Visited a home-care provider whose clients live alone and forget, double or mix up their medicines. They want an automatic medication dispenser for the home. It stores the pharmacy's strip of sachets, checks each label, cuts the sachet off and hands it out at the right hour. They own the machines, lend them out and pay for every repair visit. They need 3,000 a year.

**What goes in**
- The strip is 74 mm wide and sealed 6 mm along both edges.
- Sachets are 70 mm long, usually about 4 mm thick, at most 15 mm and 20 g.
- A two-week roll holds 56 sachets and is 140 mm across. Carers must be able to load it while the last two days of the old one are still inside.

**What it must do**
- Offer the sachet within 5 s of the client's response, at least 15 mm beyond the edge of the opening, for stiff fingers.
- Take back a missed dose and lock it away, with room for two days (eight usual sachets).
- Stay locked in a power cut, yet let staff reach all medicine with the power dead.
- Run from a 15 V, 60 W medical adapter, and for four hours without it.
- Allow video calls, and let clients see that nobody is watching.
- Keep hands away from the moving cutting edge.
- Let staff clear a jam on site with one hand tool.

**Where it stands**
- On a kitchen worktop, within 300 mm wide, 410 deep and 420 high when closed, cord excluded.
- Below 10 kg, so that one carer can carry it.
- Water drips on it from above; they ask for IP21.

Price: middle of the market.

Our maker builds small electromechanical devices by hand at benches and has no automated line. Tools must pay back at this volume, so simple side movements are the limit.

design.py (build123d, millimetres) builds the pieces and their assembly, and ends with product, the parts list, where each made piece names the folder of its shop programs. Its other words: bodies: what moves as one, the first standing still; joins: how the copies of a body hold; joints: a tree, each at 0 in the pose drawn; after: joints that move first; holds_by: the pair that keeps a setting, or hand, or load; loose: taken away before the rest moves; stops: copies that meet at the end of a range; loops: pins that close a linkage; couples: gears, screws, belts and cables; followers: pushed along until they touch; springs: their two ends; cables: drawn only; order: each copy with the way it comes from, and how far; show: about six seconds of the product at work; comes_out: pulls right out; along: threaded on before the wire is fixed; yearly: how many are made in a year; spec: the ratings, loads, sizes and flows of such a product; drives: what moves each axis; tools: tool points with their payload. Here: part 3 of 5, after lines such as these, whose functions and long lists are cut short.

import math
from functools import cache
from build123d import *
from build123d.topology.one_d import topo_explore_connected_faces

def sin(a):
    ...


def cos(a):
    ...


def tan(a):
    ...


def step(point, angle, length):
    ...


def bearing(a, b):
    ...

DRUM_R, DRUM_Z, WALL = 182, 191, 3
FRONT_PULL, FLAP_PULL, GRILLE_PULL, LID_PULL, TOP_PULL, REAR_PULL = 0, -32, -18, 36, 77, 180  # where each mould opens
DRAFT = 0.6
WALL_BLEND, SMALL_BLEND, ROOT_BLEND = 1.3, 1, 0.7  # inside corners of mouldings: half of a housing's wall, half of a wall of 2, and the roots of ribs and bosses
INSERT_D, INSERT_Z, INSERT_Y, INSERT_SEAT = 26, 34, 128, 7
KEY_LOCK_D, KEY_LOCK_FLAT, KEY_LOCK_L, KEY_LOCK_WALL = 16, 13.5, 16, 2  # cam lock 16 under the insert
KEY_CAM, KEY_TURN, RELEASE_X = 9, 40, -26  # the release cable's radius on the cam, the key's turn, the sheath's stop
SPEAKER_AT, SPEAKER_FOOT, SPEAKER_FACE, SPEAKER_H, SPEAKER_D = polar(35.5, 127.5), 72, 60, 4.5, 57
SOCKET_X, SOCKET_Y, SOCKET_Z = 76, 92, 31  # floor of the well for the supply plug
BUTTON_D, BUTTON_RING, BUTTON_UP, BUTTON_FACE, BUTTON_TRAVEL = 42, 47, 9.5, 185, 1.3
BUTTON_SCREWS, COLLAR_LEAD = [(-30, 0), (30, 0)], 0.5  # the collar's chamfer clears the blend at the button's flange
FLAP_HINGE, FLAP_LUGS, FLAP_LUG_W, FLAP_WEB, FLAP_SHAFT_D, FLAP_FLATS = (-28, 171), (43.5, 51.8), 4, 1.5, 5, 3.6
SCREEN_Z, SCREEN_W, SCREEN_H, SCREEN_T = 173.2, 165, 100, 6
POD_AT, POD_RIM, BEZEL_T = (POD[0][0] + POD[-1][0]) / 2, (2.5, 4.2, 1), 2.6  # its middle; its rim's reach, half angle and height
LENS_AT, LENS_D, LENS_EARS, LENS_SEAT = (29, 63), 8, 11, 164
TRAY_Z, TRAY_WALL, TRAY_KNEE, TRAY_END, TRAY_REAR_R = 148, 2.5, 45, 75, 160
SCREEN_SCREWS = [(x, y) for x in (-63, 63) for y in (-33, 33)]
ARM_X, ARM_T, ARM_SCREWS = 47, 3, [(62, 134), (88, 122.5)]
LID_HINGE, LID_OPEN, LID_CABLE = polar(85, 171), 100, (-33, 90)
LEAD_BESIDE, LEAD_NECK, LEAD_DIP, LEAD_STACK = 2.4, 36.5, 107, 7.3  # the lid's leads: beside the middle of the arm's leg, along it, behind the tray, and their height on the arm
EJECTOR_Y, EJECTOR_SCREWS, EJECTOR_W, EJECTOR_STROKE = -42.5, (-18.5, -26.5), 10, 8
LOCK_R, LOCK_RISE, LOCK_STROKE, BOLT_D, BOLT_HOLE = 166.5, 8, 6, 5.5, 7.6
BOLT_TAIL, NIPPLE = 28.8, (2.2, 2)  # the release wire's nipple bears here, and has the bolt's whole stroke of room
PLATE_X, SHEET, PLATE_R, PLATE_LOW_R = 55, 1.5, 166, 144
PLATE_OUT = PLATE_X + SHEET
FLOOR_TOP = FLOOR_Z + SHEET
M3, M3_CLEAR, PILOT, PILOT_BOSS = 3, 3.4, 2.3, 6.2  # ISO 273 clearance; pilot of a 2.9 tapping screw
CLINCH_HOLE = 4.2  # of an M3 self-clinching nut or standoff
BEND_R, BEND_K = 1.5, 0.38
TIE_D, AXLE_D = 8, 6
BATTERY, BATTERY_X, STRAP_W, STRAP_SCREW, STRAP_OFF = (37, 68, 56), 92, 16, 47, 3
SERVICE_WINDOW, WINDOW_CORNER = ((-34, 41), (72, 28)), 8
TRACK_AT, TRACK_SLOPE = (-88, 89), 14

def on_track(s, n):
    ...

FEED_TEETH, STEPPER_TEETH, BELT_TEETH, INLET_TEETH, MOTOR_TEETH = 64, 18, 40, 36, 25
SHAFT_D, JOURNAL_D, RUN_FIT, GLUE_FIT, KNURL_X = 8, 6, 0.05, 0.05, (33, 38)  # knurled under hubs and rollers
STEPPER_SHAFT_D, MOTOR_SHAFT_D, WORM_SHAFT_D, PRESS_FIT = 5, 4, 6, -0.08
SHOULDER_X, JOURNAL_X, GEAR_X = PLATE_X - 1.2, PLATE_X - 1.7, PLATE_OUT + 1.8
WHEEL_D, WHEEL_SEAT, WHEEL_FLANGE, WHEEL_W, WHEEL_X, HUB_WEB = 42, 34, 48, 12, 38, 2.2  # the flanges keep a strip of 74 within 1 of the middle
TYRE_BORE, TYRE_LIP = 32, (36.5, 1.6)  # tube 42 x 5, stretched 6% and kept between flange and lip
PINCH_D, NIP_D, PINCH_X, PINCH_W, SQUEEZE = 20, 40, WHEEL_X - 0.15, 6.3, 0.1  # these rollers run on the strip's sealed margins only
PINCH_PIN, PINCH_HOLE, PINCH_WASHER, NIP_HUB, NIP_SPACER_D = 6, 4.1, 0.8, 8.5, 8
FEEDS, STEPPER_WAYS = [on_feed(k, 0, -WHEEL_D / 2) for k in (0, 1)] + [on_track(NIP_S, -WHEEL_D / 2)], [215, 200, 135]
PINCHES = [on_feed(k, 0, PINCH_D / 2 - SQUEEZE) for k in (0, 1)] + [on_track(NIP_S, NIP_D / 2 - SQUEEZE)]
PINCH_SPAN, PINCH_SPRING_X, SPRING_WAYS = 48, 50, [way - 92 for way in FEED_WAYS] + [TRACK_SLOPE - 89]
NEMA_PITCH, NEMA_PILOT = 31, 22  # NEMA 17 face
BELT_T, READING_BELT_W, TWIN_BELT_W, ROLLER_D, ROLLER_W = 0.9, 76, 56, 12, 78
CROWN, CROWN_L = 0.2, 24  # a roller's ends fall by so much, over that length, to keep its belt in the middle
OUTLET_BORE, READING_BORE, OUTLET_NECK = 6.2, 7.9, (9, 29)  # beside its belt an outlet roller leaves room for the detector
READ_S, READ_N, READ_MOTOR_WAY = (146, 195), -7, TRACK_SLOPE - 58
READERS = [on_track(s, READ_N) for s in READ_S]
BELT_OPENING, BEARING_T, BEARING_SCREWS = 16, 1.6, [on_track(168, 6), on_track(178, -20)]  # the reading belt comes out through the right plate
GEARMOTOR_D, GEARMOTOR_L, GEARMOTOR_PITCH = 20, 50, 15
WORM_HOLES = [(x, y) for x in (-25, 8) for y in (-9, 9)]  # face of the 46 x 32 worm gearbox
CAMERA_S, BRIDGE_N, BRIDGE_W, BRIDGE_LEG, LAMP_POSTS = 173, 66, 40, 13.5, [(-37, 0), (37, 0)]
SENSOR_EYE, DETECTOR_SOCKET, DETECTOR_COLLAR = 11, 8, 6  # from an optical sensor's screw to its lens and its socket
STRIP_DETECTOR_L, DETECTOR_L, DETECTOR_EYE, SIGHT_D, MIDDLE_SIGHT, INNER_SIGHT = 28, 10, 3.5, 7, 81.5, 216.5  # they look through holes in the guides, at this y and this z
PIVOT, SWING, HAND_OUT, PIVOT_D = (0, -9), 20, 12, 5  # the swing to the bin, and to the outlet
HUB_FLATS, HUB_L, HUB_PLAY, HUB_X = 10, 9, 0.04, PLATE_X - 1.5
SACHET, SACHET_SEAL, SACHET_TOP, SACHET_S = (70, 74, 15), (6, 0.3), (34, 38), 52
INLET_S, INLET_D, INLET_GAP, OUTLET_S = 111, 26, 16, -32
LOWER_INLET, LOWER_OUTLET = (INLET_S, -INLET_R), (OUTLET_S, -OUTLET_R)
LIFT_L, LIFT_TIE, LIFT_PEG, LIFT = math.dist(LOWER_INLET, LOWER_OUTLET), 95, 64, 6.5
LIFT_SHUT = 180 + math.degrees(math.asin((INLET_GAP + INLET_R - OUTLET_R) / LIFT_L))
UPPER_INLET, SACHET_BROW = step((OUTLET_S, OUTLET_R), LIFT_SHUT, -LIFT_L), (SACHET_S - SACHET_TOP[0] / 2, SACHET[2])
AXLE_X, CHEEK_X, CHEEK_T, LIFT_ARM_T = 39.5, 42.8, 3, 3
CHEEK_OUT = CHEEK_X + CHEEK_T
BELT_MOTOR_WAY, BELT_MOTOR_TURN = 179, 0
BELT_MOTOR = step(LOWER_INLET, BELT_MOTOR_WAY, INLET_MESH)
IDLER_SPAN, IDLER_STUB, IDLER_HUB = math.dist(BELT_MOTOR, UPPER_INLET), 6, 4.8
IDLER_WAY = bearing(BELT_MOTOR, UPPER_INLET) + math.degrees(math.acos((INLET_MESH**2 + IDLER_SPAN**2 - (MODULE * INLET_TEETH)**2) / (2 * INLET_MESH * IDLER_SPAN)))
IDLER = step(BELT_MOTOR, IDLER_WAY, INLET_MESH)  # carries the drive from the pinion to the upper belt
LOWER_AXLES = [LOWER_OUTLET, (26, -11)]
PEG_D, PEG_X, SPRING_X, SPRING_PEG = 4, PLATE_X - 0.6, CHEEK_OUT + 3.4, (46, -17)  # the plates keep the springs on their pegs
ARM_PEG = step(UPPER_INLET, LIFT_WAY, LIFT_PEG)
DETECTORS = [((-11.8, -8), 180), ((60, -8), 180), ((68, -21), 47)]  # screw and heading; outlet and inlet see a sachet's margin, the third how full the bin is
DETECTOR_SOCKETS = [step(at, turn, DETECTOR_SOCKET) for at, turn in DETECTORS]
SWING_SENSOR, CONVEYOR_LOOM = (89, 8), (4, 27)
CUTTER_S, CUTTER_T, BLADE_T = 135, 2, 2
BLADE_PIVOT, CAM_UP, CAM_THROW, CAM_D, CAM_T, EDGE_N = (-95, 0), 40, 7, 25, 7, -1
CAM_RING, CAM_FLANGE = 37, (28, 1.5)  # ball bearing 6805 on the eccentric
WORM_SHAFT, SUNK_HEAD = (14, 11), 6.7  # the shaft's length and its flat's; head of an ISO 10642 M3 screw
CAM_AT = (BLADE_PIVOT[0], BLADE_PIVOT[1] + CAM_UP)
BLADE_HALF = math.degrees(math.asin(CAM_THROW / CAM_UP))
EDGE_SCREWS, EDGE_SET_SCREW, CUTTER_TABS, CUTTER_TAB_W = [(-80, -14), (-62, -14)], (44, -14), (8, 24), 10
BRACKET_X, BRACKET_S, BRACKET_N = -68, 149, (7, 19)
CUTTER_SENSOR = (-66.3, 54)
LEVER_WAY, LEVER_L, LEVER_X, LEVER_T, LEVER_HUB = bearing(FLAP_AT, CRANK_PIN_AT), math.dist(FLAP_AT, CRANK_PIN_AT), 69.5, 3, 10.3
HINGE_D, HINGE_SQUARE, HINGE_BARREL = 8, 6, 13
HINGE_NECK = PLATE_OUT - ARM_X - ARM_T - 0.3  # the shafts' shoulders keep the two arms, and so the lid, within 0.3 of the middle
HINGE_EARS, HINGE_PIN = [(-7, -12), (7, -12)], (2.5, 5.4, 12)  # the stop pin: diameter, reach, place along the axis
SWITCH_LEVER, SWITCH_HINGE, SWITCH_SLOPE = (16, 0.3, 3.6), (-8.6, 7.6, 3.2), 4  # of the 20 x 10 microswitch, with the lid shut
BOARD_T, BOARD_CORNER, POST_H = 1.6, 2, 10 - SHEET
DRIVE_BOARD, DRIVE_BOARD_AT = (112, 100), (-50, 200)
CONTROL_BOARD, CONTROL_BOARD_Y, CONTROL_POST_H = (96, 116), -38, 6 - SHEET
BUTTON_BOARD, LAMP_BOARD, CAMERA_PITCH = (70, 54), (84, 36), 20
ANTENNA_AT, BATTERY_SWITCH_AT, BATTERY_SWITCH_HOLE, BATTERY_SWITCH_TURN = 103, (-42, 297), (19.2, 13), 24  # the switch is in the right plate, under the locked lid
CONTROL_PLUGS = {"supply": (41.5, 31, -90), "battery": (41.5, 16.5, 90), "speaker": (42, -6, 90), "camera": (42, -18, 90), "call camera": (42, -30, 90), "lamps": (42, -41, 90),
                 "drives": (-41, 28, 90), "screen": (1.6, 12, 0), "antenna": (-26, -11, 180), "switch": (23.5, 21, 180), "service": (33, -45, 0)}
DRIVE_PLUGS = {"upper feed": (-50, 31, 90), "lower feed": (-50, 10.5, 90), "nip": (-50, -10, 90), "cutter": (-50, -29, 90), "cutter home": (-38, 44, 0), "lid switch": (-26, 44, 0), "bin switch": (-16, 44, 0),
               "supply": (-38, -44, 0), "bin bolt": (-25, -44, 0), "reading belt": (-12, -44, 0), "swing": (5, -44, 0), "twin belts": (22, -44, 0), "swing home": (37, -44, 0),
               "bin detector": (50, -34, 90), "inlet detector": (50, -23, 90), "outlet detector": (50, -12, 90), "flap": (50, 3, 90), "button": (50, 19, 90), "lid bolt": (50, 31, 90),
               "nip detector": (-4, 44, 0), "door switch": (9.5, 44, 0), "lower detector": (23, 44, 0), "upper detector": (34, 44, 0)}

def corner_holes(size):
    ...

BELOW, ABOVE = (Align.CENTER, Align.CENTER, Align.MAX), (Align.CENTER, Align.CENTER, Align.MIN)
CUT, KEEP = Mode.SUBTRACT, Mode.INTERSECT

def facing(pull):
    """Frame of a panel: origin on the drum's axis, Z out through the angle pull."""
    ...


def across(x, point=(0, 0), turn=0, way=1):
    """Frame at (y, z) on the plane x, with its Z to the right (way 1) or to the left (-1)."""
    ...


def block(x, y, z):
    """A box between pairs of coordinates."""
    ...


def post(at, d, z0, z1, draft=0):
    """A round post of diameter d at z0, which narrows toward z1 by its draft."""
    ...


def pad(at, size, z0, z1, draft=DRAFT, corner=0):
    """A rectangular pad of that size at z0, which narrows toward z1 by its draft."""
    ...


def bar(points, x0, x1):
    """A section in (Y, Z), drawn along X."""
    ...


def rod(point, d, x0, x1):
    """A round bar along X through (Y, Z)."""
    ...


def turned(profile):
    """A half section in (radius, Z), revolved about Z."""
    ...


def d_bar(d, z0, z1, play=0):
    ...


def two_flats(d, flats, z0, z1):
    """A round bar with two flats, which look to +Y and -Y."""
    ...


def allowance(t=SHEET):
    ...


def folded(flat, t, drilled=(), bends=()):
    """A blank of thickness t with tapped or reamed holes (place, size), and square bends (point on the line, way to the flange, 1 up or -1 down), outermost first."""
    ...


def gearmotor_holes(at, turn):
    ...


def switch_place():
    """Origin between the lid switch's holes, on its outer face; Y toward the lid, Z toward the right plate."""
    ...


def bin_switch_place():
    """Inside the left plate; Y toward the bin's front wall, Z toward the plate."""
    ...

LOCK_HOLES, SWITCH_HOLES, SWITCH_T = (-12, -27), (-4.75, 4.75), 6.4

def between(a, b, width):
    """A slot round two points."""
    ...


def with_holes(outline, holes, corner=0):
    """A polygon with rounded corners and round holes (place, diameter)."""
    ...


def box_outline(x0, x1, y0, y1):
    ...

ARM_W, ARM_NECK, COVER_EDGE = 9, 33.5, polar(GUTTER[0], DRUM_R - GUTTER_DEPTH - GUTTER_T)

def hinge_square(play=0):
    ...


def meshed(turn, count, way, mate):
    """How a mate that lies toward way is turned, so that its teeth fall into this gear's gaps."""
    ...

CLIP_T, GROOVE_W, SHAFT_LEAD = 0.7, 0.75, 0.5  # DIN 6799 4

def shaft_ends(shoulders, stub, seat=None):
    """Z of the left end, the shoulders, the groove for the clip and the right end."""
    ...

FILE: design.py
def shaft(shoulders, stub, seat=None, flat_body=False):
    """Bright bar of 8 with two journals; from seat outward the right one has a flat for a gear."""
    left, low, high, groove, right = shaft_ends(shoulders, stub, seat)
    j, r, c = (JOURNAL_D - RUN_FIT) / 2, SHAFT_D / 2, SHAFT_LEAD
    clip = [(j, groove), (2, groove), (2, groove + GROOVE_W), (j, groove + GROOVE_W)] if seat else []
    with BuildPart() as part:
        add(turned([(0, left), (j - c, left), (j, left + c), (j, low), (r - c, low), (r, low + c), (r, high - c), (r - c, high), (j, high), *clip, (j, right - c), (j - c, right), (0, right)]))
        if seat:
            add(block((-5, 5), (JOURNAL_D / 2 - 0.5, 5), (seat, right)), mode=CUT)
        if flat_body:
            add(block((-5, 5), (r - 0.5, 5), (low, high)), mode=CUT)
    return part.part


SHOULDERS, INLET_SHOULDER = (-SHOULDER_X, JOURNAL_X), CHEEK_X - 0.2
DRIVE_SHAFT, IDLER_SHAFT, INLET_SHAFT = (SHOULDERS, PLATE_OUT + 2, GEAR_X), (SHOULDERS, PLATE_OUT + 2), ((-INLET_SHOULDER, INLET_SHOULDER), CHEEK_OUT + 0.5, CHEEK_OUT + 0.2)


def make_drive_shaft():
    return shaft(*DRIVE_SHAFT, flat_body=True)


def make_idler_shaft():
    return shaft(*IDLER_SHAFT)


def make_inlet_shaft():
    return shaft(*INLET_SHAFT)


FLAP_CLIPS, FLAP_GROOVE, FLAP_SHAFT_END = (LEVER_X + 0.1, PLATE_X + 4.1), (3.2, 0.65), 2  # left and right; DIN 6799 3.2


def make_flap_shaft():
    """+Z is its left end, which carries the lever."""
    r, (d, w) = FLAP_SHAFT_D / 2, FLAP_GROOVE
    left, right = ([(r, x), (d / 2, x), (d / 2, x + w), (r, x + w), (r, x + FLAP_SHAFT_END - 0.3), (r - 0.3, x + FLAP_SHAFT_END), (0, x + FLAP_SHAFT_END)] for x in FLAP_CLIPS)
    with BuildPart() as part:
        add(turned([(x, -z) for x, z in reversed(right)] + left))
        add(block((-r, r), (-FLAP_FLATS / 2, FLAP_FLATS / 2), (-80, 80)), mode=KEEP)
    return part.part


TAP_DEPTH, DRILL_DEPTH = 9, 11.5


def spacer(d, half):
    """A rod with an M3 thread in each end."""
    r, core = d / 2, 1.25
    end = [(r, half - 0.3), (r - 0.3, half), (M3 / 2, half), (M3 / 2, half - TAP_DEPTH), (core, half - TAP_DEPTH), (core, half - DRILL_DEPTH), (0, half - DRILL_DEPTH - core / tan(59))]
    with BuildPart() as part:
        add(turned([(x, -z) for x, z in reversed(end)] + end))
    return part.part


def make_tie_rod():
    return spacer(TIE_D, PLATE_X)


def make_axle():
    return spacer(AXLE_D, AXLE_X)


def sleeve(d, bore, length, chamfered=0):
    with BuildPart() as part:
        Cylinder(d / 2, length)
        if chamfered:
            chamfer(part.edges().filter_by(GeomType.CIRCLE), chamfered)
        Cylinder(bore / 2, length, mode=CUT)
    return part.part

def roller_end(d, crown=CROWN, neck=None):
    """A roller's outline in (radius, Z), from its crown out to its end."""
    r, half = d / 2, ROLLER_W / 2
    rim = [(r - crown, neck[1]), (neck[0] / 2, neck[1])] if neck else []
    last = neck[0] / 2 if neck else r - crown
    return [(r, half - CROWN_L)] * bool(crown) + rim + [(last, half - 0.4), (last - 0.4, half)]


def roller(end, bore):
    half = end + [(bore / 2, ROLLER_W / 2)]
    with BuildPart() as part:
        add(turned([(x, -z) for x, z in reversed(half)] + half))
    return part.part


def make_outlet_roller():
    return roller(roller_end(ROLLER_D, neck=OUTLET_NECK), OUTLET_BORE)


def make_reading_roller():
    return roller(roller_end(ROLLER_D), READING_BORE)


def make_bearing_plate():
    """In (y, z, x). It closes the reading belt's opening and carries the right journals of both rollers."""
    with BuildPart() as plate:
        with BuildSketch(Plane.XY.offset(PLATE_OUT)):
            add(between(*READERS, BELT_OPENING + 4))
            for at in BEARING_SCREWS:
                add(between(on_track(sum(READ_S) / 2, READ_N), at, 9))
        extrude(amount=BEARING_T)
        for at in READERS:
            add(post(at, BELT_OPENING - 0.15, PLATE_OUT, PLATE_X, 2))
            add(post(at, 10, PLATE_X, JOURNAL_X + 0.2, 2))
            add(post(at, JOURNAL_D + 0.15, 50, 60), mode=CUT)
        add([post(at, M3_CLEAR, 50, 60) for at in BEARING_SCREWS], mode=CUT)
    return plate.part


def make_inlet_roller():
    return roller(roller_end(INLET_D), READING_BORE)


def margin_roller(d, bore, hub_from, hub_to):
    """A cup that opens toward the strip's middle, +Z; its rim is the tread."""
    r, hub, lean = d / 2, bore / 2 + 2, PINCH_W * tan(DRAFT)
    with BuildPart() as wheel:
        add(turned([(0, 0), (r, 0), (r - lean, PINCH_W - 0.4), (r - lean - 0.4, PINCH_W), (r - 1.9, PINCH_W), (r - 2.1, HUB_WEB), (0, HUB_WEB)]))
        add([post((0, 0), 2 * hub, 0, z, 1) for z in (hub_from, hub_to) if z])
        add([post((0, 0), bore, 0, z, -DRAFT) for z in (hub_from, hub_to) if z], mode=CUT)
    return wheel.part


def make_nip_roller():
    return margin_roller(NIP_D, AXLE_D + 0.15, WHEEL_X - AXLE_X, NIP_HUB)


def make_pinch_roller():
    return margin_roller(PINCH_D, PIVOT_D + 0.2, 0, PINCH_PIN - 0.3)


def make_nip_spacer():
    return sleeve(NIP_SPACER_D, OUTLET_BORE, 2 * (PINCH_X - NIP_HUB) - 0.2)


def make_tyre():
    return sleeve(WHEEL_D, TYRE_BORE, WHEEL_W)  # drawn unstretched


def make_wheel_hub():
    """The flange, whose cone leads the strip's edge to the middle, lies beyond Z = 0; the tyre's seat and its lip before it."""
    seat, tread, flange, boss, lip, end = WHEEL_SEAT / 2, WHEEL_D / 2, WHEEL_FLANGE / 2, SHAFT_D / 2 + 2.2, TYRE_LIP[0] / 2, -WHEEL_W - TYRE_LIP[1]
    cone = [(tread - 0.8, HUB_WEB, SMALL_BLEND), (flange - 1.4, flange - tread + 1.6), (flange - 0.1, flange - tread + 1.6), (flange, flange - tread), (tread, 0)]
    rim = [(seat, -0.05, SMALL_BLEND), (seat, -WHEEL_W, ROOT_BLEND), (lip, -WHEEL_W - 0.1), (lip - 0.1, end + 0.8), (lip - 0.8, end), (seat - 1.8, end), (seat - 2.1, 0, SMALL_BLEND)]
    with BuildPart() as hub:
        add(turned([(0, HUB_WEB), *cone, *rim, (boss, 0, SMALL_BLEND), (boss - 0.2, -4.5), (0, -4.5)]))
        add(d_bar(SHAFT_D, -9, 3, PRESS_FIT), mode=CUT)
    return hub.part


# ---------------------------------------------------------------- twin-belt conveyor, all
def lift_slot():
    with BuildSketch() as slot:
        SlotArc(Pos(*UPPER_INLET) * Edge.make_circle(LIFT_PEG, start_angle=LIFT_SHUT - LIFT + 0.13, end_angle=LIFT_SHUT + 0.6), PEG_D + 0.3)  # shut, the belts meet first
    return slot.sketch


IDLER_END = CHEEK_OUT + IDLER_HUB + 0.4


def cheek(side):
    """In (s, n, x), for the right side (1) or the left (-1)."""
    inner, outer, (s, n) = side * CHEEK_X, side * CHEEK_OUT, ARM_PEG
    outline = [(OUTLET_S - 5, 0), (OUTLET_S - 5, -12), (-4, -19), (66, -28), (INLET_S + 8, -26), (INLET_S + 8, 38), (INLET_S - 11, 38), (INLET_S - 33, 14), (INLET_S - 37, 0), (s + 12, 0), (s + 7, 33), (s - 7, 33), (s - 12, 0)]
    holes = [(at, JOURNAL_D + 0.15) for at in (LOWER_INLET, UPPER_INLET)] + [((SWING_SENSOR[0] + SENSOR_EYE, SWING_SENSOR[1]), 6)] * (side < 0)  # the home sensor finds the last
    holes += [(BELT_MOTOR, 7.2)] + [(at, 2.9) for at in gearmotor_holes(BELT_MOTOR, BELT_MOTOR_TURN + 90) if side > 0]
    with BuildPart() as part:
        extrude(Pos(0, 0, inner) * (with_holes(outline, holes, 4) - lift_slot()), amount=CHEEK_T, dir=(0, 0, side))
        for at in LOWER_AXLES:
            add(post(at, 8.4, inner, side * AXLE_X, 2))
            add(post(at, M3_CLEAR, 0, side * 50), mode=CUT)
        add(post(SPRING_PEG, PEG_D, outer, side * PEG_X, DRAFT))
        if side > 0:  # boss for the pivot screw's insert
            add(post(PIVOT, 10.6, outer, SHOULDER_X, 1))
            add(post(PIVOT, 5, inner, SHOULDER_X), mode=CUT)
            add(post(IDLER, IDLER_STUB + 0.05, outer, IDLER_END, DRAFT))
            add(post(IDLER, PILOT, inner, IDLER_END), mode=CUT)
        else:
            for (at, _), socket in zip(DETECTORS, DETECTOR_SOCKETS):  # seats of the detectors
                seat = Pos(0, 0, inner) * between(at, socket, 10)
                extrude(seat, amount=CHEEK_T, dir=(0, 0, -1))
                extrude(seat, amount=CHEEK_X - AXLE_X, taper=2)
                add([post(at, M3_CLEAR, 0, -50), post(socket, DETECTOR_COLLAR + 0.2, 0, -50)], mode=CUT)
            add(post(PIVOT, HUB_FLATS + 6, outer, -HUB_X, 1))  # holds the steel hub
            with BuildSketch(Plane.XY.offset(-HUB_X)):
                with Locations(PIVOT):
                    RegularPolygon((HUB_FLATS + 0.07) / 2, 6, major_radius=False)
            extrude(amount=HUB_L, taper=0.52, mode=CUT)  # tight toward its floor
            add(post(PIVOT, WORM_SHAFT_D + 0.6, inner, -HUB_X), mode=CUT)
    return part.part


def make_right_cheek():
    return cheek(1)


def make_left_cheek():
    return cheek(-1)


def make_swing_hub():
    """Steel takes the swing's torque off the shaft's flat, and its hexagon spreads it in the cheek."""
    with BuildPart() as hub:
        add(hexagon(HUB_FLATS, 0, HUB_L))
        add(Rot(0, 0, 90) * d_bar(WORM_SHAFT_D, 0, HUB_L, HUB_PLAY), mode=CUT)
    return hub.part


def make_lift_arm():
    """Carries the upper belt; X runs from its pivot to the outlet."""
    with BuildPart() as arm:
        with BuildSketch():
            Polygon((0, 7.5), (0, -7.5), (LIFT_L, -5), (LIFT_L, 5), align=None)
            Circle(7.5)
            with Locations((LIFT_L, 0)):
                Circle(5)
            Circle(SHAFT_D / 2 + 0.1, mode=CUT)
            with Locations((LIFT_L, 0), (LIFT_TIE, 0)):
                Circle(M3_CLEAR / 2, mode=CUT)
        extrude(amount=LIFT_ARM_T)
        add(post((LIFT_PEG, 0), PEG_D, LIFT_ARM_T, PEG_X - AXLE_X, DRAFT))
    return arm.part


def coil(outer, wire, length):
    with BuildPart() as spring:
        Cylinder(outer / 2, length, align=ABOVE)
        Cylinder(outer / 2 - wire, length, align=ABOVE, mode=CUT)
    return spring.part


GAP_SPRING, BLADE_SPRING = (5.5, 0.6, math.dist(SPRING_PEG, ARM_PEG) - PEG_D), (8, 1, 6)  # outside, wire, fitted length


def make_gap_spring():
    return coil(*GAP_SPRING)


PINCH_SPRING = (6.5, 0.7, PINCH_SPAN - (PEG_D + CLINCH_HOLE) / 2)


def make_pinch_spring():
    return coil(*PINCH_SPRING)


def make_blade_spring():
    return coil(*BLADE_SPRING)


# ---------------------------------------------------------------- cutter, all
CUTTER_MOTOR_SCREWS = [(CAM_AT[0] + y, CAM_AT[1] - x) for x, y in WORM_HOLES]
CUTTER_NUTS = EDGE_SCREWS + [EDGE_SET_SCREW]


def cutter_frame_flat():
    outline = [(-112, -20), (PLATE_X - 0.1, -20), (PLATE_X - 0.1, 30), (-PLATE_OUT - 3, 30), (-PLATE_OUT - 3, 72), (-112, 72)]
    holes = [(BLADE_PIVOT, 4.1), (CAM_AT, 11), ((CUTTER_SENSOR[0], CUTTER_SENSOR[1] - SENSOR_EYE), 5)] + [(at, M3_CLEAR) for at in [CUTTER_SENSOR] + [(BRACKET_X, n) for n in BRACKET_N]]
    with BuildSketch() as flat:
        add(with_holes(outline, holes + [(at, CLINCH_HOLE) for at in CUTTER_NUTS], 0.8))
        with Locations(*[(PLATE_X, n) for n in CUTTER_TABS]):
            Rectangle(5, CUTTER_TAB_W)
        with Locations((0, EDGE_N - 0.5)):
            RectangleRounded(90, 22, 2, align=(Align.CENTER, Align.MIN), mode=CUT)  # the strip passes here
    return flat.sketch


def make_cutter_frame():
    with BuildPart() as frame:
        add(folded(cutter_frame_flat(), CUTTER_T))
        with Locations(*[(*at, CUTTER_T) for at in CUTTER_MOTOR_SCREWS]):
            CounterSinkHole(M3_CLEAR / 2, SUNK_HEAD / 2, counter_sink_angle=90)
    return frame.part


BRACKET_BEND = -BEND_R - SHEET + allowance() / 2
BRACKET_BENDS = [((BRACKET_BEND, 0), (1, 0), 1)]


def bracket_flat():
    hole = BRACKET_BEND + allowance() / 2 + BRACKET_S - CUTTER_S - CUTTER_T - BEND_R - SHEET
    holes = [((x, n), d) for x, d in ((hole, M3_CLEAR), (BRACKET_X + PLATE_OUT, CLINCH_HOLE)) for n in BRACKET_N]
    return with_holes(box_outline(BRACKET_X + PLATE_OUT - 5.5, hole + 5.5, BRACKET_N[0] - 5, BRACKET_N[1] + 5), holes, 2)


def make_cutter_bracket():
    return folded(bracket_flat(), SHEET, (), BRACKET_BENDS)


BEVEL, FIXED_EDGE, MOVING_EDGE = 60, (-44, 50), [(46, -7), (141, -3)]


def fixed_blade_flat():
    """The horn beside the edge carries the moving blade while it is open."""
    x0, x1 = FIXED_EDGE
    outline = [(-106, -19), (x1, -19), (x1, EDGE_N), (x0 - 3, EDGE_N), (x0 - 3, 29), (x0 - 11, 29), (x0 - 11, EDGE_N), (-80, EDGE_N), (-86, 10), (-106, 10)]
    return with_holes(outline, [(BLADE_PIVOT, 5.1)] + [(at, M3_CLEAR) for at in EDGE_SCREWS], 1)


def make_fixed_blade():
    """Screwed down only to the left of the strip. The set screw bows its free end 0.7 toward the moving blade, so that the edges cross under load along the whole cut."""
    return folded(fixed_blade_flat(), BLADE_T)  # drawn straight


def moving_blade_flat():
    """Shut, about its pivot; the fork holds the bearing on the eccentric."""
    (x0, y0), (x1, y1) = MOVING_EDGE
    prong = [(0, 9), (13, CAM_RING / 2 + 2), (27, CAM_RING / 2 + 6.5), (CAM_UP + CAM_THROW + 2, CAM_RING / 2 + 4)]
    with BuildSketch() as flat:
        Polygon((0, -9), (x0, y0), (x1, y1), (x1, y1 + 7), (x0, 12), (0, 14), align=None)
        Circle(9)
        with Locations(Rot(0, 0, 90 - BLADE_HALF)):
            add(with_holes([(x, -y) for x, y in prong] + prong[::-1], [], 1.5))
        with Locations(Rot(0, 0, 90 - BLADE_HALF) * Pos(CAM_UP - CAM_THROW - 1 + 20, 0)):
            SlotCenterToCenter(40, CAM_RING + 0.25, mode=CUT)
        Circle(5.2 / 2, mode=CUT)
        with Locations((x0, y0)):
            Circle(2, mode=CUT)  # the wheel runs out here
    return flat.sketch


def make_moving_blade():
    (x0, y0), (x1, y1) = MOVING_EDGE
    with BuildPart() as blade:
        add(folded(moving_blade_flat(), BLADE_T))
        add(Pos(x0, y0) * Rot(0, 0, bearing((x0, y0), (x1, y1))) * bar([(0, 0), ((BLADE_T + 1) / tan(BEVEL), BLADE_T + 1), (0, BLADE_T + 1)], 0, 100), mode=CUT)  # ground edge
    return blade.part


def make_eccentric():
    """The disc lies toward -Y, away from the shaft's flat."""
    with BuildPart() as cam:
        add(post((0, -CAM_THROW), CAM_D - GLUE_FIT, 0, CAM_T))
        add(post((0, -CAM_THROW), CAM_FLANGE[0], CAM_T, CAM_T + CAM_FLANGE[1]))  # shoulder for the bearing
        add(d_bar(WORM_SHAFT_D, -1, 2 * CAM_T, GLUE_FIT), mode=CUT)
    return cam.part


# ---------------------------------------------------------------- boards, bare, all
def bare_board(size, holes):
    with BuildPart() as board:
        extrude(with_holes(box_outline(-size[0] / 2, size[0] / 2, -size[1] / 2, size[1] / 2), holes, BOARD_CORNER), amount=BOARD_T, dir=(0, 0, 1))
    return board.part


BOARD_HOLES = {"control": [(at, 3.2) for at in corner_holes(CONTROL_BOARD)], "drive": [(at, 3.2) for at in corner_holes(DRIVE_BOARD)], "button": [(at, 3.2) for at in BUTTON_SCREWS],
               "lamp": [(at, 3.2) for at in LAMP_POSTS] + [((k * CAMERA_PITCH / 2, 0), 2.2) for k in (-1, 1)] + [((0, 0), 12)]}


def make_control_board():
    return bare_board(CONTROL_BOARD, BOARD_HOLES["control"])


def make_drive_board():
    return bare_board(DRIVE_BOARD, BOARD_HOLES["drive"])


def make_button_board():
    return bare_board(BUTTON_BOARD, BOARD_HOLES["button"])


def make_lamp_board():
    return bare_board(LAMP_BOARD, BOARD_HOLES["lamp"])


# ---------------------------------------------------------------- bought parts, to their catalogue sizes
def screw(d, length, head, height, point=0.0, socket=True):
    """A domed head on Z = 0 with its hexagon socket or cross recess."""
    tip = [(0.3, -length), (d / 2, point - length)] if point else [(0.38 * d, -length), (d / 2, 0.12 * d - length)]
    with BuildPart() as part:
        with BuildSketch(Plane.XZ):
            with BuildLine():
                Polyline((0.26 * head, height), (0, height), (0, -length), *tip, (d / 2, 0), (head / 2, 0), (head / 2, 0.2 * height))
                RadiusArc((head / 2, 0.2 * height), (0.26 * head, height), -0.6 * head)
            make_face()
        revolve(axis=Axis.Z)
        with BuildSketch(Plane.XY.offset(height)):
            RegularPolygon(d / 3, 6, major_radius=False) if socket else (Rectangle(0.45 * head, 0.12 * head), Rectangle(0.12 * head, 0.45 * head))
        extrude(amount=-0.6 * height, mode=CUT)
    return part.part


def shoulder_screw(length):
    """M4, with a shoulder of 5 that stands on Z = 0."""
    top = length + 4
    with BuildPart() as part:
        add(turned([(0, -8), (1.6, -8), (2, -7.6), (2, -2), (1.5, -2), (1.5, 0), (2.49, 0), (2.49, length), (4.5, length), (4.5, top - 0.4), (4.1, top), (0, top)]))
        add(hexagon(2.5, top - 2, top), mode=CUT)
    return part.part


def make_sunk_screw():
    """M3 x 6; the top of its head lies on Z = 0."""
    with BuildPart() as part:
        add(turned([(0, -6), (1.2, -6), (M3 / 2, -5.7), (M3 / 2, (M3 - SUNK_HEAD) / 2), (SUNK_HEAD / 2, 0), (0, 0)]))
        add(hexagon(2, -1.1, 0), mode=CUT)
    return part.part


def make_set_screw():
    with BuildPart() as part:
        add(turned([(0, -4), (1.15, -4), (M3 / 2, -3.64), (M3 / 2, 0), (0, 0)]))
        add(hexagon(1.5, -1.5, 0), mode=CUT)
    return part.part


def hexagon(flats, z0, z1):
    with BuildPart() as part:
        with BuildSketch(Plane.XY.offset(z0)):
            RegularPolygon(flats / 2, 6, major_radius=False)
        extrude(amount=z1 - z0)
    return part.part


def make_lock_nut():
    with BuildPart() as nut:
        add(hexagon(7, 0, 3.2))
        add(post((0, 0), 6.6, 3.2, 5, 15))
        add(post((0, 0), 4, 0, 5), mode=CUT)
    return nut.part


def hexagon_nut(d, flats, height):
    with BuildPart() as nut:
        add(hexagon(flats, 0, height))
        add(post((0, 0), d, 0, height), mode=CUT)
    return nut.part


def make_clinch_nut():
    with BuildPart() as nut:
        add(turned([(M3 / 2, -0.9), (CLINCH_HOLE / 2, -0.9), (CLINCH_HOLE / 2, 0), (3.15, 0), (3.15, 1.5), (M3 / 2, 1.5)]))
    return nut.part


def bushing(d, bore, z0, z1):
    """A self-clinching standoff or a heat-set insert."""
    with BuildPart() as part:
        add(post((0, 0), d, z0, z1))
        add(post((0, 0), bore, z0, z1), mode=CUT)
    return part.part


def standoff(length):
    """Male and female; the stud points down from Z = 0."""
    with BuildPart() as part:
        add(hexagon(5.5, 0, length))
        add(post((0, 0), M3, 0, -6))
        add(post((0, 0), M3, length, length - 7), mode=CUT)
    return part.part


def e_clip(groove, outside, t):
    with BuildPart() as clip:
        with BuildSketch():
            Circle(outside / 2)
            Circle(groove / 2, mode=CUT)
            Polygon((-0.42 * groove, 0), (0.42 * groove, 0), (0.42 * groove, outside), (-0.42 * groove, outside), align=None, mode=CUT)
        extrude(amount=t)
    return clip.part


def bush(bore, outside, length, flange, t):
    """The flange lies before Z = 0."""
    with BuildPart() as part:
        add(turned([(bore / 2 + 0.02, -t), (flange / 2, -t), (flange / 2, 0), (outside / 2, 0), (outside / 2, length - t - 0.5), (outside / 2 - 0.2, length - t), (bore / 2 + 0.02, length - t)]))
    return part.part


def grommet_for(hole):
    """The sheet lies under Z = 0."""
    bore, neck, flange = hole / 2 - 2.5, hole / 2, hole / 2 + 2
    with BuildPart() as part:
        add(turned([(bore, 1.6), (flange - 0.5, 1.6), (flange, 0), (neck, 0), (neck, -SHEET), (flange, -SHEET), (flange - 0.5, -SHEET - 1.6), (bore, -SHEET - 1.6)]))
    return part.part


def make_edge_trim():
    w, h = SERVICE_WINDOW[1]
    with BuildPart() as trim:
        for grow, z0, z1, mode in ((2, -0.8, 0, Mode.ADD), (0, 0, SHEET, Mode.ADD), (2, SHEET, SHEET + 0.8, Mode.ADD), (-0.8, -1, SHEET + 1, CUT)):
            add(pad((0, 0), (w + 2 * grow, h + 2 * grow), z0, z1, 0, WINDOW_CORNER + grow), mode=mode)
    return trim.part


def make_saddle():
    """Leads run through it along Y."""
    with BuildPart() as saddle:
        Box(20, 16, 1.5, align=ABOVE)
        with BuildSketch(Plane.XZ):
            with Locations((0, 13)):
                RectangleRounded(18.4, 25, 3)
                RectangleRounded(16, 22.6, 1.8, mode=CUT)
            with Locations((0, 25)):
                Rectangle(1, 3, mode=CUT)
        extrude(amount=2.5, both=True)
    return saddle.part


def motor_shaft(d, low, length, flat):
    with BuildPart() as part:
        add(turned([(0, low), (d / 2, low), (d / 2, length - 0.4), (d / 2 - 0.4, length), (0, length)]))
        add(block((-5, 5), (d / 2 - 0.5, 5), (length - flat, length)), mode=CUT)
    return part.part


def make_stepper():
    with BuildPart() as motor:
        Box(42.3, 42.3, 20, align=BELOW)
        chamfer(motor.edges().filter_by(Axis.Z), 4.5)
        add(block((-22, 22), (-22, 22), (-6, -14)) - Rot(0, 0, 45) * block((-25.5, 25.5), (-25.5, 25.5), (0, -20)), mode=CUT)  # laminations
        add(post((0, 0), NEMA_PILOT, 0, 2))
        add(post((0, 0), 28, -20, -27))  # encoder
        add(block((-8, 8), (-21, -25), (-13, -19)))  # socket
        add(post((0, 0), 5.1, 2, -8), mode=CUT)
        add([post(at, M3, 0, -4.6) for at in corner_holes((NEMA_PITCH + 8,) * 2)], mode=CUT)
    return motor.part


def make_gearmotor():
    with BuildPart() as motor:
        add(post((0, 0), GEARMOTOR_D, 0, -19))
        add(post((0, 0), GEARMOTOR_D - 0.4, -19, -44) & block((-10, 10), (-7.7, 7.7), (-19, -44)))
        add(post((0, 0), GEARMOTOR_D, -44, -45.6))  # encoder's board and magnet
        add(post((0, 0), 10, -45.6, -GEARMOTOR_L))
        add(post((0, 0), 7, 0, 0.6))
        add(post((0, 0), 4.1, 1, -6), mode=CUT)
        add([post(at, 2.5, 0, -5.2) for at in gearmotor_holes((0, 0), 0)], mode=CUT)
    return motor.part


def make_worm_motor():
    with BuildPart() as motor:
        with Locations((14.5 - 23, 0, 0)):
            Box(46, 32, 25, align=BELOW)
        fillet(motor.edges().filter_by(Axis.Z), 3)
        add(rod((0, -12.5), 24.4, -62.5, -31.5))
        add(rod((0, -12.5), 22, -64.5, -62.5))  # encoder's board and magnet
        add(rod((0, -12.5), 12, -70, -64.5))
        add(post((0, 0), 10, 0, 0.8))
        add(post((0, 0), 6.1, 1, -20), mode=CUT)
        add([post(at, M3, 0, -5.2) for at in WORM_HOLES], mode=CUT)
    return motor.part


def make_lock():
    with BuildPart() as lock:
        add(block((LOCK_RISE, -6), (-8, 8), (-4.5, -34.5)))
        add(block((LOCK_RISE - 5.5, -6), (-8, 8), (-5.7, -33.3)) - post((0, 0), 11.6, 0, -40), mode=CUT)  # open frame round the coil
        add(post((0, 0), 4.2, -4.5, -34.5), mode=CUT)
        add(post((0, 0), BOLT_D + 0.2, -4.5, -16), mode=CUT)
        add([rod((0, z), M3, LOCK_RISE - 5, LOCK_RISE) for z in LOCK_HOLES], mode=CUT)
    return lock.part


def make_bolt():
    with BuildPart() as bolt:
        add(turned([(0, -30), (2, -30), (2, -10), (BOLT_D / 2, -10), (BOLT_D / 2, 4), (BOLT_D / 2 - 1.5, 5.5), (0, 5.5)]))
    return bolt.part


def make_lid_lock():
    """A micro gear motor beside the bolt draws it by a rack."""
    with BuildPart() as lock:
        add(pad((LOCK_RISE - 12, 0), (24, 16), -4.5, -34.5, 0, 1))
        add(post((0, 0), BOLT_D + 0.2, -4.5, -34.5), mode=CUT)
        add([rod((0, z), M3, LOCK_RISE - 5, LOCK_RISE) for z in LOCK_HOLES], mode=CUT)
    return lock.part


def make_lid_bolt():
    """Its hollow tail slides over the release wire's nipple when the motor draws it."""
    with BuildPart() as bolt:
        add(turned([(0, -30), (BOLT_D / 2, -30), (BOLT_D / 2, 4), (BOLT_D / 2 - 1.5, 5.5), (0, 5.5)]))
        add([post((0, 0), 1.4, -30, -BOLT_TAIL), block((-3, 3), (-1.3, 1.3), (-BOLT_TAIL, NIPPLE[1] + LOCK_STROKE + 1 - BOLT_TAIL))], mode=CUT)
    return bolt.part


def make_battery_switch():
    """Its bezel stands on Z = 0, and two sprung barbs catch behind the sheet."""
    half, width = BATTERY_SWITCH_HOLE[0] / 2 - 0.05, BATTERY_SWITCH_HOLE[1] - 0.1
    with BuildPart() as switch:
        add([pad((0, 0), (21, 15), 0, 2, 8, 1), block((-7.4, 7.4), (-width / 2, width / 2), (0, -13))])
        add([Rot(0, 0, turn) * bar([(half - 0.9, 0), (half, 0), (half, -SHEET), (half + 0.55, -SHEET), (half - 0.2, -8), (half - 0.9, -8)], -3, 3) for turn in (-90, 90)])
        add([block((x - 0.4, x + 0.4), (-2.4, 2.4), (-13, -19)) for x in (-2.5, 2.5)])
        add(Rot(0, 0, 90) * rod((0, 0), 12.2, -5.1, 5.1), mode=CUT)
    return switch.part


def make_battery_switch_key():
    """It rocks about Y."""
    with BuildPart() as key:
        add(Rot(0, 0, 90) * rod((0, 0), 12, -5, 5))
        add(Rot(0, 0, 90) * bar([(0, 3), (7, 4.5), (7, 7), (-7, 7), (-7, 4.5)], -5, 5), mode=CUT)
    return key.part


def make_ejector():
    """Z = 0 is the tip of the plunger, pressed in."""
    half = EJECTOR_W / 2
    with BuildPart() as ejector:
        add(pad((0, 0), (EJECTOR_W, EJECTOR_W), -4, -30.5, 0, 1))
        add(post((0, 0), 5.1, -4, -16), mode=CUT)
        add([rod((0, z), M3, half - 5.2, half) for z in EJECTOR_SCREWS], mode=CUT)
    return ejector.part


def make_ejector_plunger():
    with BuildPart() as plunger:
        add(turned([(0, -16), (2.5, -16), (2.5, -1), (1, 0), (0, 0)]))
    return plunger.part


def make_key_lock():
    """The head stands on Z = 0."""
    with BuildPart() as barrel:
        add(two_flats(KEY_LOCK_D, KEY_LOCK_FLAT, -KEY_LOCK_L, 0))
        add(turned([(0, 0), (9.5, 0), (9.5, 1.2), (8.7, 2), (0, 2)]))
        add(post((0, 0), 11.1, -KEY_LOCK_L, 2), mode=CUT)
    return barrel.part


def make_key_lock_plug():
    root = -KEY_LOCK_L - 0.2
    with BuildPart() as plug:
        add(post((0, 0), 11, 2, root))
        add(block((-2.5, 2.5), (-2.5, 2.5), (root, root - 2)))
        add([block((-1.15, 1.15), (-3.4, 3.4), (2, -11)), post((0, 0), M3, root - 2, root + 4.5)], mode=CUT)  # keyway, and the cam's thread
    return plug.part


def make_key_lock_cam():
    """It points along X, and is drilled for the cable's nipple."""
    with BuildPart() as cam:
        with BuildSketch(Plane.XY.offset(-KEY_LOCK_L - 0.2)):
            Circle(6.5)
            add(between((0, 0), (KEY_CAM, 0), 7))
            Rectangle(5.1, 5.1, mode=CUT)
            with Locations((KEY_CAM, 0)):
                Circle(1.2, mode=CUT)
        extrude(amount=-2)
    return cam.part


def make_key_lock_nut():
    with BuildPart() as nut:
        add(hexagon(19, 0, 2.5))
        add(post((0, 0), KEY_LOCK_D, 0, 2.5), mode=CUT)
    return nut.part


def make_sheath_stop():
    with BuildPart() as stop:
        add(block((-3.5, LOCK_RISE), (-3.5, 3.5), (-3.5, 3.5)))
        add([post((0, 0), 3.2, -3.5, 1.5), post((0, 0), 1.6, 1.5, 3.5), rod((0, 0), M3, LOCK_RISE - 5.2, LOCK_RISE)], mode=CUT)
    return stop.part


def cam_ring(outside, bore, chamfered=0):
    """A ring of the ball bearing 6805."""
    with BuildPart() as ring:
        add(Pos(0, 0, CAM_T / 2) * sleeve(outside, bore, CAM_T, chamfered))
    return ring.part


def make_hinge_body():
    with BuildPart() as hinge:
        extrude(with_holes([(-4, 5), (-12.5, -15.5), (12.5, -15.5), (4, 5)], [(at, M3_CLEAR) for at in HINGE_EARS], 3), amount=3, dir=(0, 0, 1))
        add(post((0, 0), HINGE_BARREL, 0, 20))
        add(post((0, 0), HINGE_D, 0, 18), mode=CUT)
        d, reach, z = HINGE_PIN
        with BuildSketch(Plane.XY.offset(z)):  # the stop pin's room
            Circle(reach + 0.2)
            apex, half = (0, -(d + 0.02) / 2 / sin(LID_OPEN)), 180 - LID_OPEN
            Polygon(apex, step(apex, 270 - half, 9), (0, -9), step(apex, 270 + half, 9), align=None, mode=CUT)
        extrude(amount=d / 2 + 0.1, both=True, mode=CUT)
    return hinge.part


def make_hinge_shaft():
    d, reach, z = HINGE_PIN
    with BuildPart() as shaft:
        add(post((0, 0), HINGE_D, -18, HINGE_NECK))
        extrude(Pos(0, 0, HINGE_NECK) * hinge_square(), amount=ARM_T + 2)
        add(Pos(0, 0, -z) * Rot(-90, 0, 0) * post((0, 0), d, 0, reach))
    return shaft.part


def make_switch():
    with BuildPart() as switch:
        add(block((-9.9, 9.9), (-2.9, 7.3), (0, SWITCH_T)))
        add([block((x - 0.25, x + 0.25), (-2.9, -9.3), (1.6, 4.8)) for x in (-8, 0.8, 8)])
        add([post((x, 0), 2.35, 0, 7) for x in SWITCH_HOLES], mode=CUT)
        add(Pos(*SWITCH_HINGE) * post((0, 0), 1.3, -1.9, 1.9), mode=CUT)
    return switch.part


def make_switch_lever():
    """About its hinge."""
    with BuildPart() as lever:
        Cylinder(0.6, SWITCH_LEVER[2])
        Box(*SWITCH_LEVER, align=(Align.MIN, Align.CENTER, Align.CENTER))
    return lever.part


def make_key_switch():
    with BuildPart() as switch:
        add(block((-3, 3), (-3, 3), (0, 3.5)))
        add(block((-4, 4), (-0.6, 0.6), (0, 0.3)))  # solder tabs
        add(post((0, 0), 3.6, 3.5, 2 - BUTTON_TRAVEL), mode=CUT)
    return switch.part


def make_cable_tie():
    """Round a hinge arm, which lies under Y = 0, and the two leads that are stacked on it."""
    w = ARM_W / 2
    with BuildPart() as tie:
        with BuildSketch():
            for t, mode in ((1, Mode.ADD), (0, CUT)):
                Polygon((-w - t, -ARM_T - t), (w + t, -ARM_T - t), (w + t, t / 2), (w + t / 2, LEAD_STACK + t), (-w - t / 2, LEAD_STACK + t), (-w - t, t / 2), align=None, mode=mode)
        extrude(amount=1.25, both=True)
        add(block((-2, 2), (LEAD_STACK + 0.2, LEAD_STACK + 3.7), (-2.2, 2.2)))
    return tie.part


def make_sensor():
    with BuildPart() as sensor:
        add(pad((5.5, 0), (19, 8), 0, 5, 0.01, 1.5))
        add(post((0, 0), M3, 0, 5), mode=CUT)
        add(post((SENSOR_EYE, 0), 3.6, 0, 0.5), mode=CUT)  # lens
    return sensor.part


def side_looker(length):
    """It stands on Z = 0 and looks along -Y; the collar round its socket keeps it from turning."""
    with BuildPart() as detector:
        add(pad((5.5, 0), (19, 8), 0, length, 0.01, 1.5))
        add(post((DETECTOR_SOCKET, 0), DETECTOR_COLLAR, 0, -2))
        add(post((0, 0), M3, 0, 6), mode=CUT)
        add(Pos(SENSOR_EYE, -4, length - DETECTOR_EYE) * Rot(-90, 0, 0) * post((0, 0), 3.6, -1, 0.5), mode=CUT)  # lens
    return detector.part


def make_screen():
    """Glass on Z = 0; the adapter and four tapped posts lie behind it."""
    depth = TRAY_Z + TRAY_WALL - SCREEN_Z
    with BuildPart() as screen:
        add(block((-SCREEN_W / 2, SCREEN_W / 2), (-SCREEN_H / 2, SCREEN_H / 2), (0, -SCREEN_T)))
        add(block((-50, 50), (-28, 28), (-SCREEN_T, -SCREEN_T - 5)))
        add([post(at, 6, -SCREEN_T, depth) for at in SCREEN_SCREWS])
        add([post(at, M3, depth, depth + 6) for at in SCREEN_SCREWS], mode=CUT)
    return screen.part


def make_camera():
    with BuildPart() as camera:
        add(pad((0, 0), (CAMERA_PITCH + 5, 16), 0, 9, 0.01, 2))
        add(post((0, 0), 14, 9, 11.4))
        add(post((0, 0), 7, 11.4, 10.8), mode=CUT)
        add([post((k * CAMERA_PITCH / 2, 0), 2, 0, 9) for k in (-1, 1)], mode=CUT)
    return camera.part

def make_call_camera():
    """Its board lies under Z = 0; lens and microphone stand on it."""
    with BuildPart() as camera:
        add(pad((0, 0), (2 * LENS_EARS + 7, 16), 0, -BOARD_T, 0, 2))
        add(pad((0, 0), (12, 10), -BOARD_T, -6, 0))
        add([post((0, 0), 11, 0, 3), post((0, 0), LENS_D, 3, 8.5), post((6, -5), 3.6, 0, 2)])
        add(post((0, 0), 4, 8.5, 8), mode=CUT)
        add([post((k * LENS_EARS, 0), 3.2, 0, -BOARD_T) for k in (-1, 1)], mode=CUT)
    return camera.part


def make_sachet():
    """The fullest that the robot takes; X along the track, Y up from the belt. It is drawn with a flat underside"""
    (length, width, thick), (seal, film) = SACHET, SACHET_SEAL
    with BuildPart() as sachet:
        for up, size in ((film, (length - 2 * seal, width - 2 * seal)), (thick, SACHET_TOP)):
            with BuildSketch(Plane.XZ.offset(-up)):
                RectangleRounded(*size, 8)
        loft(ruled=True)
        add(block((-length / 2, length / 2), (0, film), (-width / 2, width / 2)))
    return sachet.part


def make_speaker():
    r = SPEAKER_D / 2
    with BuildPart() as speaker:
        add(turned([(0, -4), (7, -4.5), (8, -6), (r - 3, -1), (r - 2.5, 0), (r, 0), (r, -2.5), (r - 2, -2.5), (13, -9), (13, -10), (16, -10), (16, -17), (0, -17)]))
    return speaker.part


def make_socket():
    with BuildPart() as socket:
        add(turned([(1.2, 1), (1.2, -8), (3.15, -8), (3.15, 2), (6.9, 2), (6.9, 0), (6, 0), (6, -14), (0, -14), (0, 1)]))
        add([block((-1.1, 1.1), (y - 0.2, y + 0.2), (-14, -18.5)) for y in (-4, 0)])
    return socket.part


def make_socket_nut():
    with BuildPart() as nut:
        add(hexagon(14, 0, 2.5))
        add(post((0, 0), 12, 0, 3), mode=CUT)
    return nut.part


def make_plug():
    with BuildPart() as plug:
        add(turned([(1.25, -7.5), (2.75, -7.5), (2.75, 2), (5, 2), (5, 20), (3.2, 23), (2.4, 32), (0, 32), (0, 1.5), (1.25, 1.5)]))
    return plug.part


def make_led():
    with BuildPart() as led:
        add(turned([(0, 0), (1.9, 0), (1.9, 1), (1.5, 1), (1.5, 3.7), (0, 3.7)]))
        with Locations((0, 0, 3.66)):
            Sphere(1.5)
        add([block((x - 0.25, x + 0.25), (-0.25, 0.25), (0, -4)) for x in (-1.25, 1.25)])
    return led.part


def make_battery():
    with BuildPart() as pack:
        Box(*BATTERY, align=ABOVE)
        fillet(pack.edges().filter_by(Axis.Y), 8)
        fillet(pack.faces().filter_by(Axis.Y).edges(), 2)
    return pack.part


def belt(length, d0, d1, width):
    """An endless belt round a roller of d0 at the origin and one of d1 at X = length."""
    lean = math.degrees(math.asin((d0 - d1) / 2 / length))
    with BuildPart() as part:
        with BuildSketch():
            for t, mode in ((BELT_T, Mode.ADD), (0, CUT)):
                ends = [[step((x, 0), a, d / 2 + t) for a in angles] for x, d, angles in ((0, d0, (90 - lean, 180, lean - 90)), (length, d1, (lean - 90, 0, 90 - lean)))]
                with BuildLine():
                    for (a, b, c), (following, _, _) in zip(ends, reversed(ends)):
                        ThreePointArc(a, b, c)
                        Line(c, following)
                make_face(mode=mode)
        extrude(amount=width / 2, both=True)
    return part.part


# ---------------------------------------------------------------- where things stand
TRACK, LID, FRONT = across(0, TRACK_AT, TRACK_SLOPE), facing(LID_PULL), facing(FRONT_PULL)
CUTTER = Pos(0, *on_track(CUTTER_S, 0)) * Rot(90 + TRACK_SLOPE, 0, 0)
CAMERA = Pos(0, *on_track(CAMERA_S, BRIDGE_N)) * Rot(180 + TRACK_SLOPE, 0, 0)
LAMP_BOARD_AT, SOCKET = CAMERA * Pos(0, 0, POST_H), facing(REAR_PULL) * Pos(SOCKET_X, DRUM_Z - SOCKET_Z, SOCKET_Y)
CUTTER_MOTOR = CUTTER * Pos(*CAM_AT, -CUTTER_T) * Rot(0, 0, -90)
CAM = CUTTER * Pos(*CAM_AT) * Rot(0, 0, BLADE_HALF - 90)
DRIVE_BOARD_PLACE = across(-PLATE_OUT - POST_H, DRIVE_BOARD_AT) * Rot(0, 180, 0)
CONTROL_BOARD_PLACE, ANTENNA_PLACE = Pos(0, CONTROL_BOARD_Y, FLOOR_TOP + CONTROL_POST_H), facing(ANTENNA_AT) * Pos(-82, 0, 0)
OVER, SIDES = Rot(180, 0, 0), (-1, 1)
STEPPER_TURNS = [meshed(0, FEED_TEETH, way, STEPPER_TEETH) for way in STEPPER_WAYS]
READ_TURN = meshed(0, BELT_TEETH, READ_MOTOR_WAY, MOTOR_TEETH)
BELT_TURN = meshed(0, INLET_TEETH, BELT_MOTOR_WAY, MOTOR_TEETH)
IDLER_TURN = meshed(BELT_TURN, MOTOR_TEETH, IDLER_WAY, INLET_TEETH)
INLETS = [(LOWER_INLET, 0), (UPPER_INLET, meshed(IDLER_TURN, INLET_TEETH, bearing(IDLER, UPPER_INLET), INLET_TEETH))]
KEY_LOCK, COVER = FRONT * Pos(0, INSERT_Z - DRUM_Z, INSERT_Y - INSERT_SEAT), facing(POD_AT)
KEY_CAM_WAY, SWITCHES = -90 - KEY_TURN / 2, [switch_place(), bin_switch_place()]
BATTERY_SWITCH, PINCH_SIDES = across(PLATE_X, BATTERY_SWITCH_AT, 0, -1), [(at, side) for at in PINCHES for side in SIDES]


def outward(x, points, sides=SIDES, turn=0):
    """Frames at (y, z) on both sides, the left ones first, with Z pointing outward."""
    return [across(side * x, at, turn, side) for side in sides for at in points]


def on_conveyor(x, point, turn=0, way=1):
    return TRACK * Pos(*point, x) * Rot(0, 0, turn) * Rot(0 if way > 0 else 180, 0, 0)


# ---------------------------------------------------------------- words for the product's lists
LEFT, RIGHT, FORE, AFT, DOWN, UP = [-1, 0, 0], [1, 0, 0], [0, -1, 0], [0, 1, 0], [0, 0, -1], [0, 0, 1]


def spot(frame, x=0, y=0, z=0):
    return [round(v, 3) for v in (frame * Pos(x, y, z)).position]


def way_of(frame, x=0, y=0, z=1):
    return [round(v, 5) for v in (frame * Pos(x, y, z)).position - frame.position]


def some(name, *numbers):
    return [f"{name}-{n}" for n in numbers]


def run(name, first, last):
    return some(name, *range(first, last + 1))


def one(*names):
    return [f"{name}-1" for name in names]


def made(material, finish, *names, **more):
    return {name: {"folder": name.lower().replace(" ", "_").replace("-", "_"), "material": material, "finish": finish, **more} for name in names}


def bought(what, *names, **more):
    return {name: {"bought": what, **more} for name in names}


def tapped(d, pitch, holes, depth, way=(0, 0, -1), male=False):
    return [{"male": male, "d": d, "pitch": pitch, "from": list(at), "to": [a + depth * w for a, w in zip(at, way)]} for at in holes]


def on_face(points, z=0):
    return [(*at, z) for at in points]


def post_threads(length):
    return tapped(M3, 0.5, [(0, 0, 0)], 6, male=True) + tapped(M3, 0.5, [(0, 0, length)], 7)


def unit(what, fixed, moving, finish, grams, **more):
    """A bought unit's fixed and moving part."""
    return {**bought(what, fixed, finish=finish, material="steel", grams=grams[0], **more), **bought(what, moving, finish="steel", material="steel", grams=grams[1])}


def clinched(name, first, last, host):
    return [[copy, f"{host}-1", "press"] for copy in run(name, first, last)]


def hinge_x(name, on, at, x=0, **more):
    return {"name": name, "type": "hinge", "on": on, "moves": name, "at": [x, *at], "axis": RIGHT, **more}


def put(names, way=None, travel=30, **more):
    return {"put": [names] if isinstance(names, str) else names, **({"from": way, "travel": travel} if way else {}), **more}


def group(name, *steps):
    return {"group": name, "steps": list(steps)}


# ---------------------------------------------------------------- cables
BEND, PLUG_H, WINDOW_Z = 3.5, 4, SERVICE_WINDOW[0][1] + 1  # a bend's radius in diameters; where a lead leaves its socket
LOOM, SIGNAL, POWER = "grey plastic", "#2b5fb0 plastic", "#c0281e plastic"


def lead(d, finish, *way):
    """A cable round corners; a body's name among them carries the corners that follow it."""
    corners, body = [], "frame"
    for item in way:
        if isinstance(item, str):
            body = item
        else:
            corners.append((body, Vector(*item)))
    headings = [(b - a).normalized() for (_, a), (_, b) in zip(corners, corners[1:])]
    through = [(*corners[0], headings[0])]
    for (body, at), come, go in zip(corners[1:], headings, headings[1:]):
        turn = come.get_angle(go)
        reach, rise = BEND * d * tan(turn / 2), BEND * d * (1 / cos(turn / 2) - 1)
        crown = [(body, at + (go - come).normalized() * rise, (come + go).normalized())] if turn > 45 else []
        through += [(body, at - come * reach, come), *crown, (body, at + go * reach, go)]
    through.append((*corners[-1], headings[-1]))
    return {"d": d, "finish": finish, "through": [[body, [round(v, 2) for v in at], [round(v, 4) for v in heading]] for body, at, heading in through]}


def leaving(frame, at, way, length):
    """Where a lead leaves a part, and its first corner."""
    return spot(frame, *at), spot(frame, *[a + length * w for a, w in zip(at, way)])


def to_drive_board(plug, lane, along=0):
    """The last corner, in the plane x = lane, and the socket, that far along its row of pins."""
    x, y, turn = DRIVE_PLUGS[plug]
    socket = spot(DRIVE_BOARD_PLACE, *step((x, y), turn, along), BOARD_T + PLUG_H)
    return (lane, *socket[1:]), socket


def to_control_board(plug, height=WINDOW_Z, socket_h=PLUG_H):
    socket = spot(CONTROL_BOARD_PLACE, *CONTROL_PLUGS[plug][:2], BOARD_T + socket_h)
    return (*socket[:2], height), socket


def control_y(plug):
    return CONTROL_BOARD_Y + CONTROL_PLUGS[plug][1]


def threaded(grommet, offset, *lanes):
    """Corners before and behind a grommet."""
    return [(x, grommet[0] + offset[0], grommet[1] + offset[1]) for x in lanes]


def supply_leads():
    cord = 3.6
    return [
        lead(cord, "black rubber", *leaving(SOCKET, (0, 0, 32), UP, 25), (66, 215, cord / 2), (60, 260, cord / 2), (205, 385, cord / 2)),
        lead(3, POWER, *leaving(SOCKET, (0, -2, -18), DOWN, 14), (66, 42, WINDOW_Z), (66, control_y("supply"), WINDOW_Z), *to_control_board("supply")),
        lead(4, POWER, (BATTERY_X - BATTERY[0] / 2, control_y("battery"), WINDOW_Z), *to_control_board("battery")),
        lead(4, POWER, *leaving(BATTERY_SWITCH, (0, 0, -19), DOWN, 15), (89, -47, 255), (61.5, -45.5, 220), (61.5, -44, 75), (66, -48.5, 47), (36, -48.5, 47), *to_control_board("switch", 47)),
        lead(4, POWER, *to_control_board("drives")[::-1], (-97, control_y("drives"), WINDOW_Z), *to_drive_board("supply", -97)),
    ]
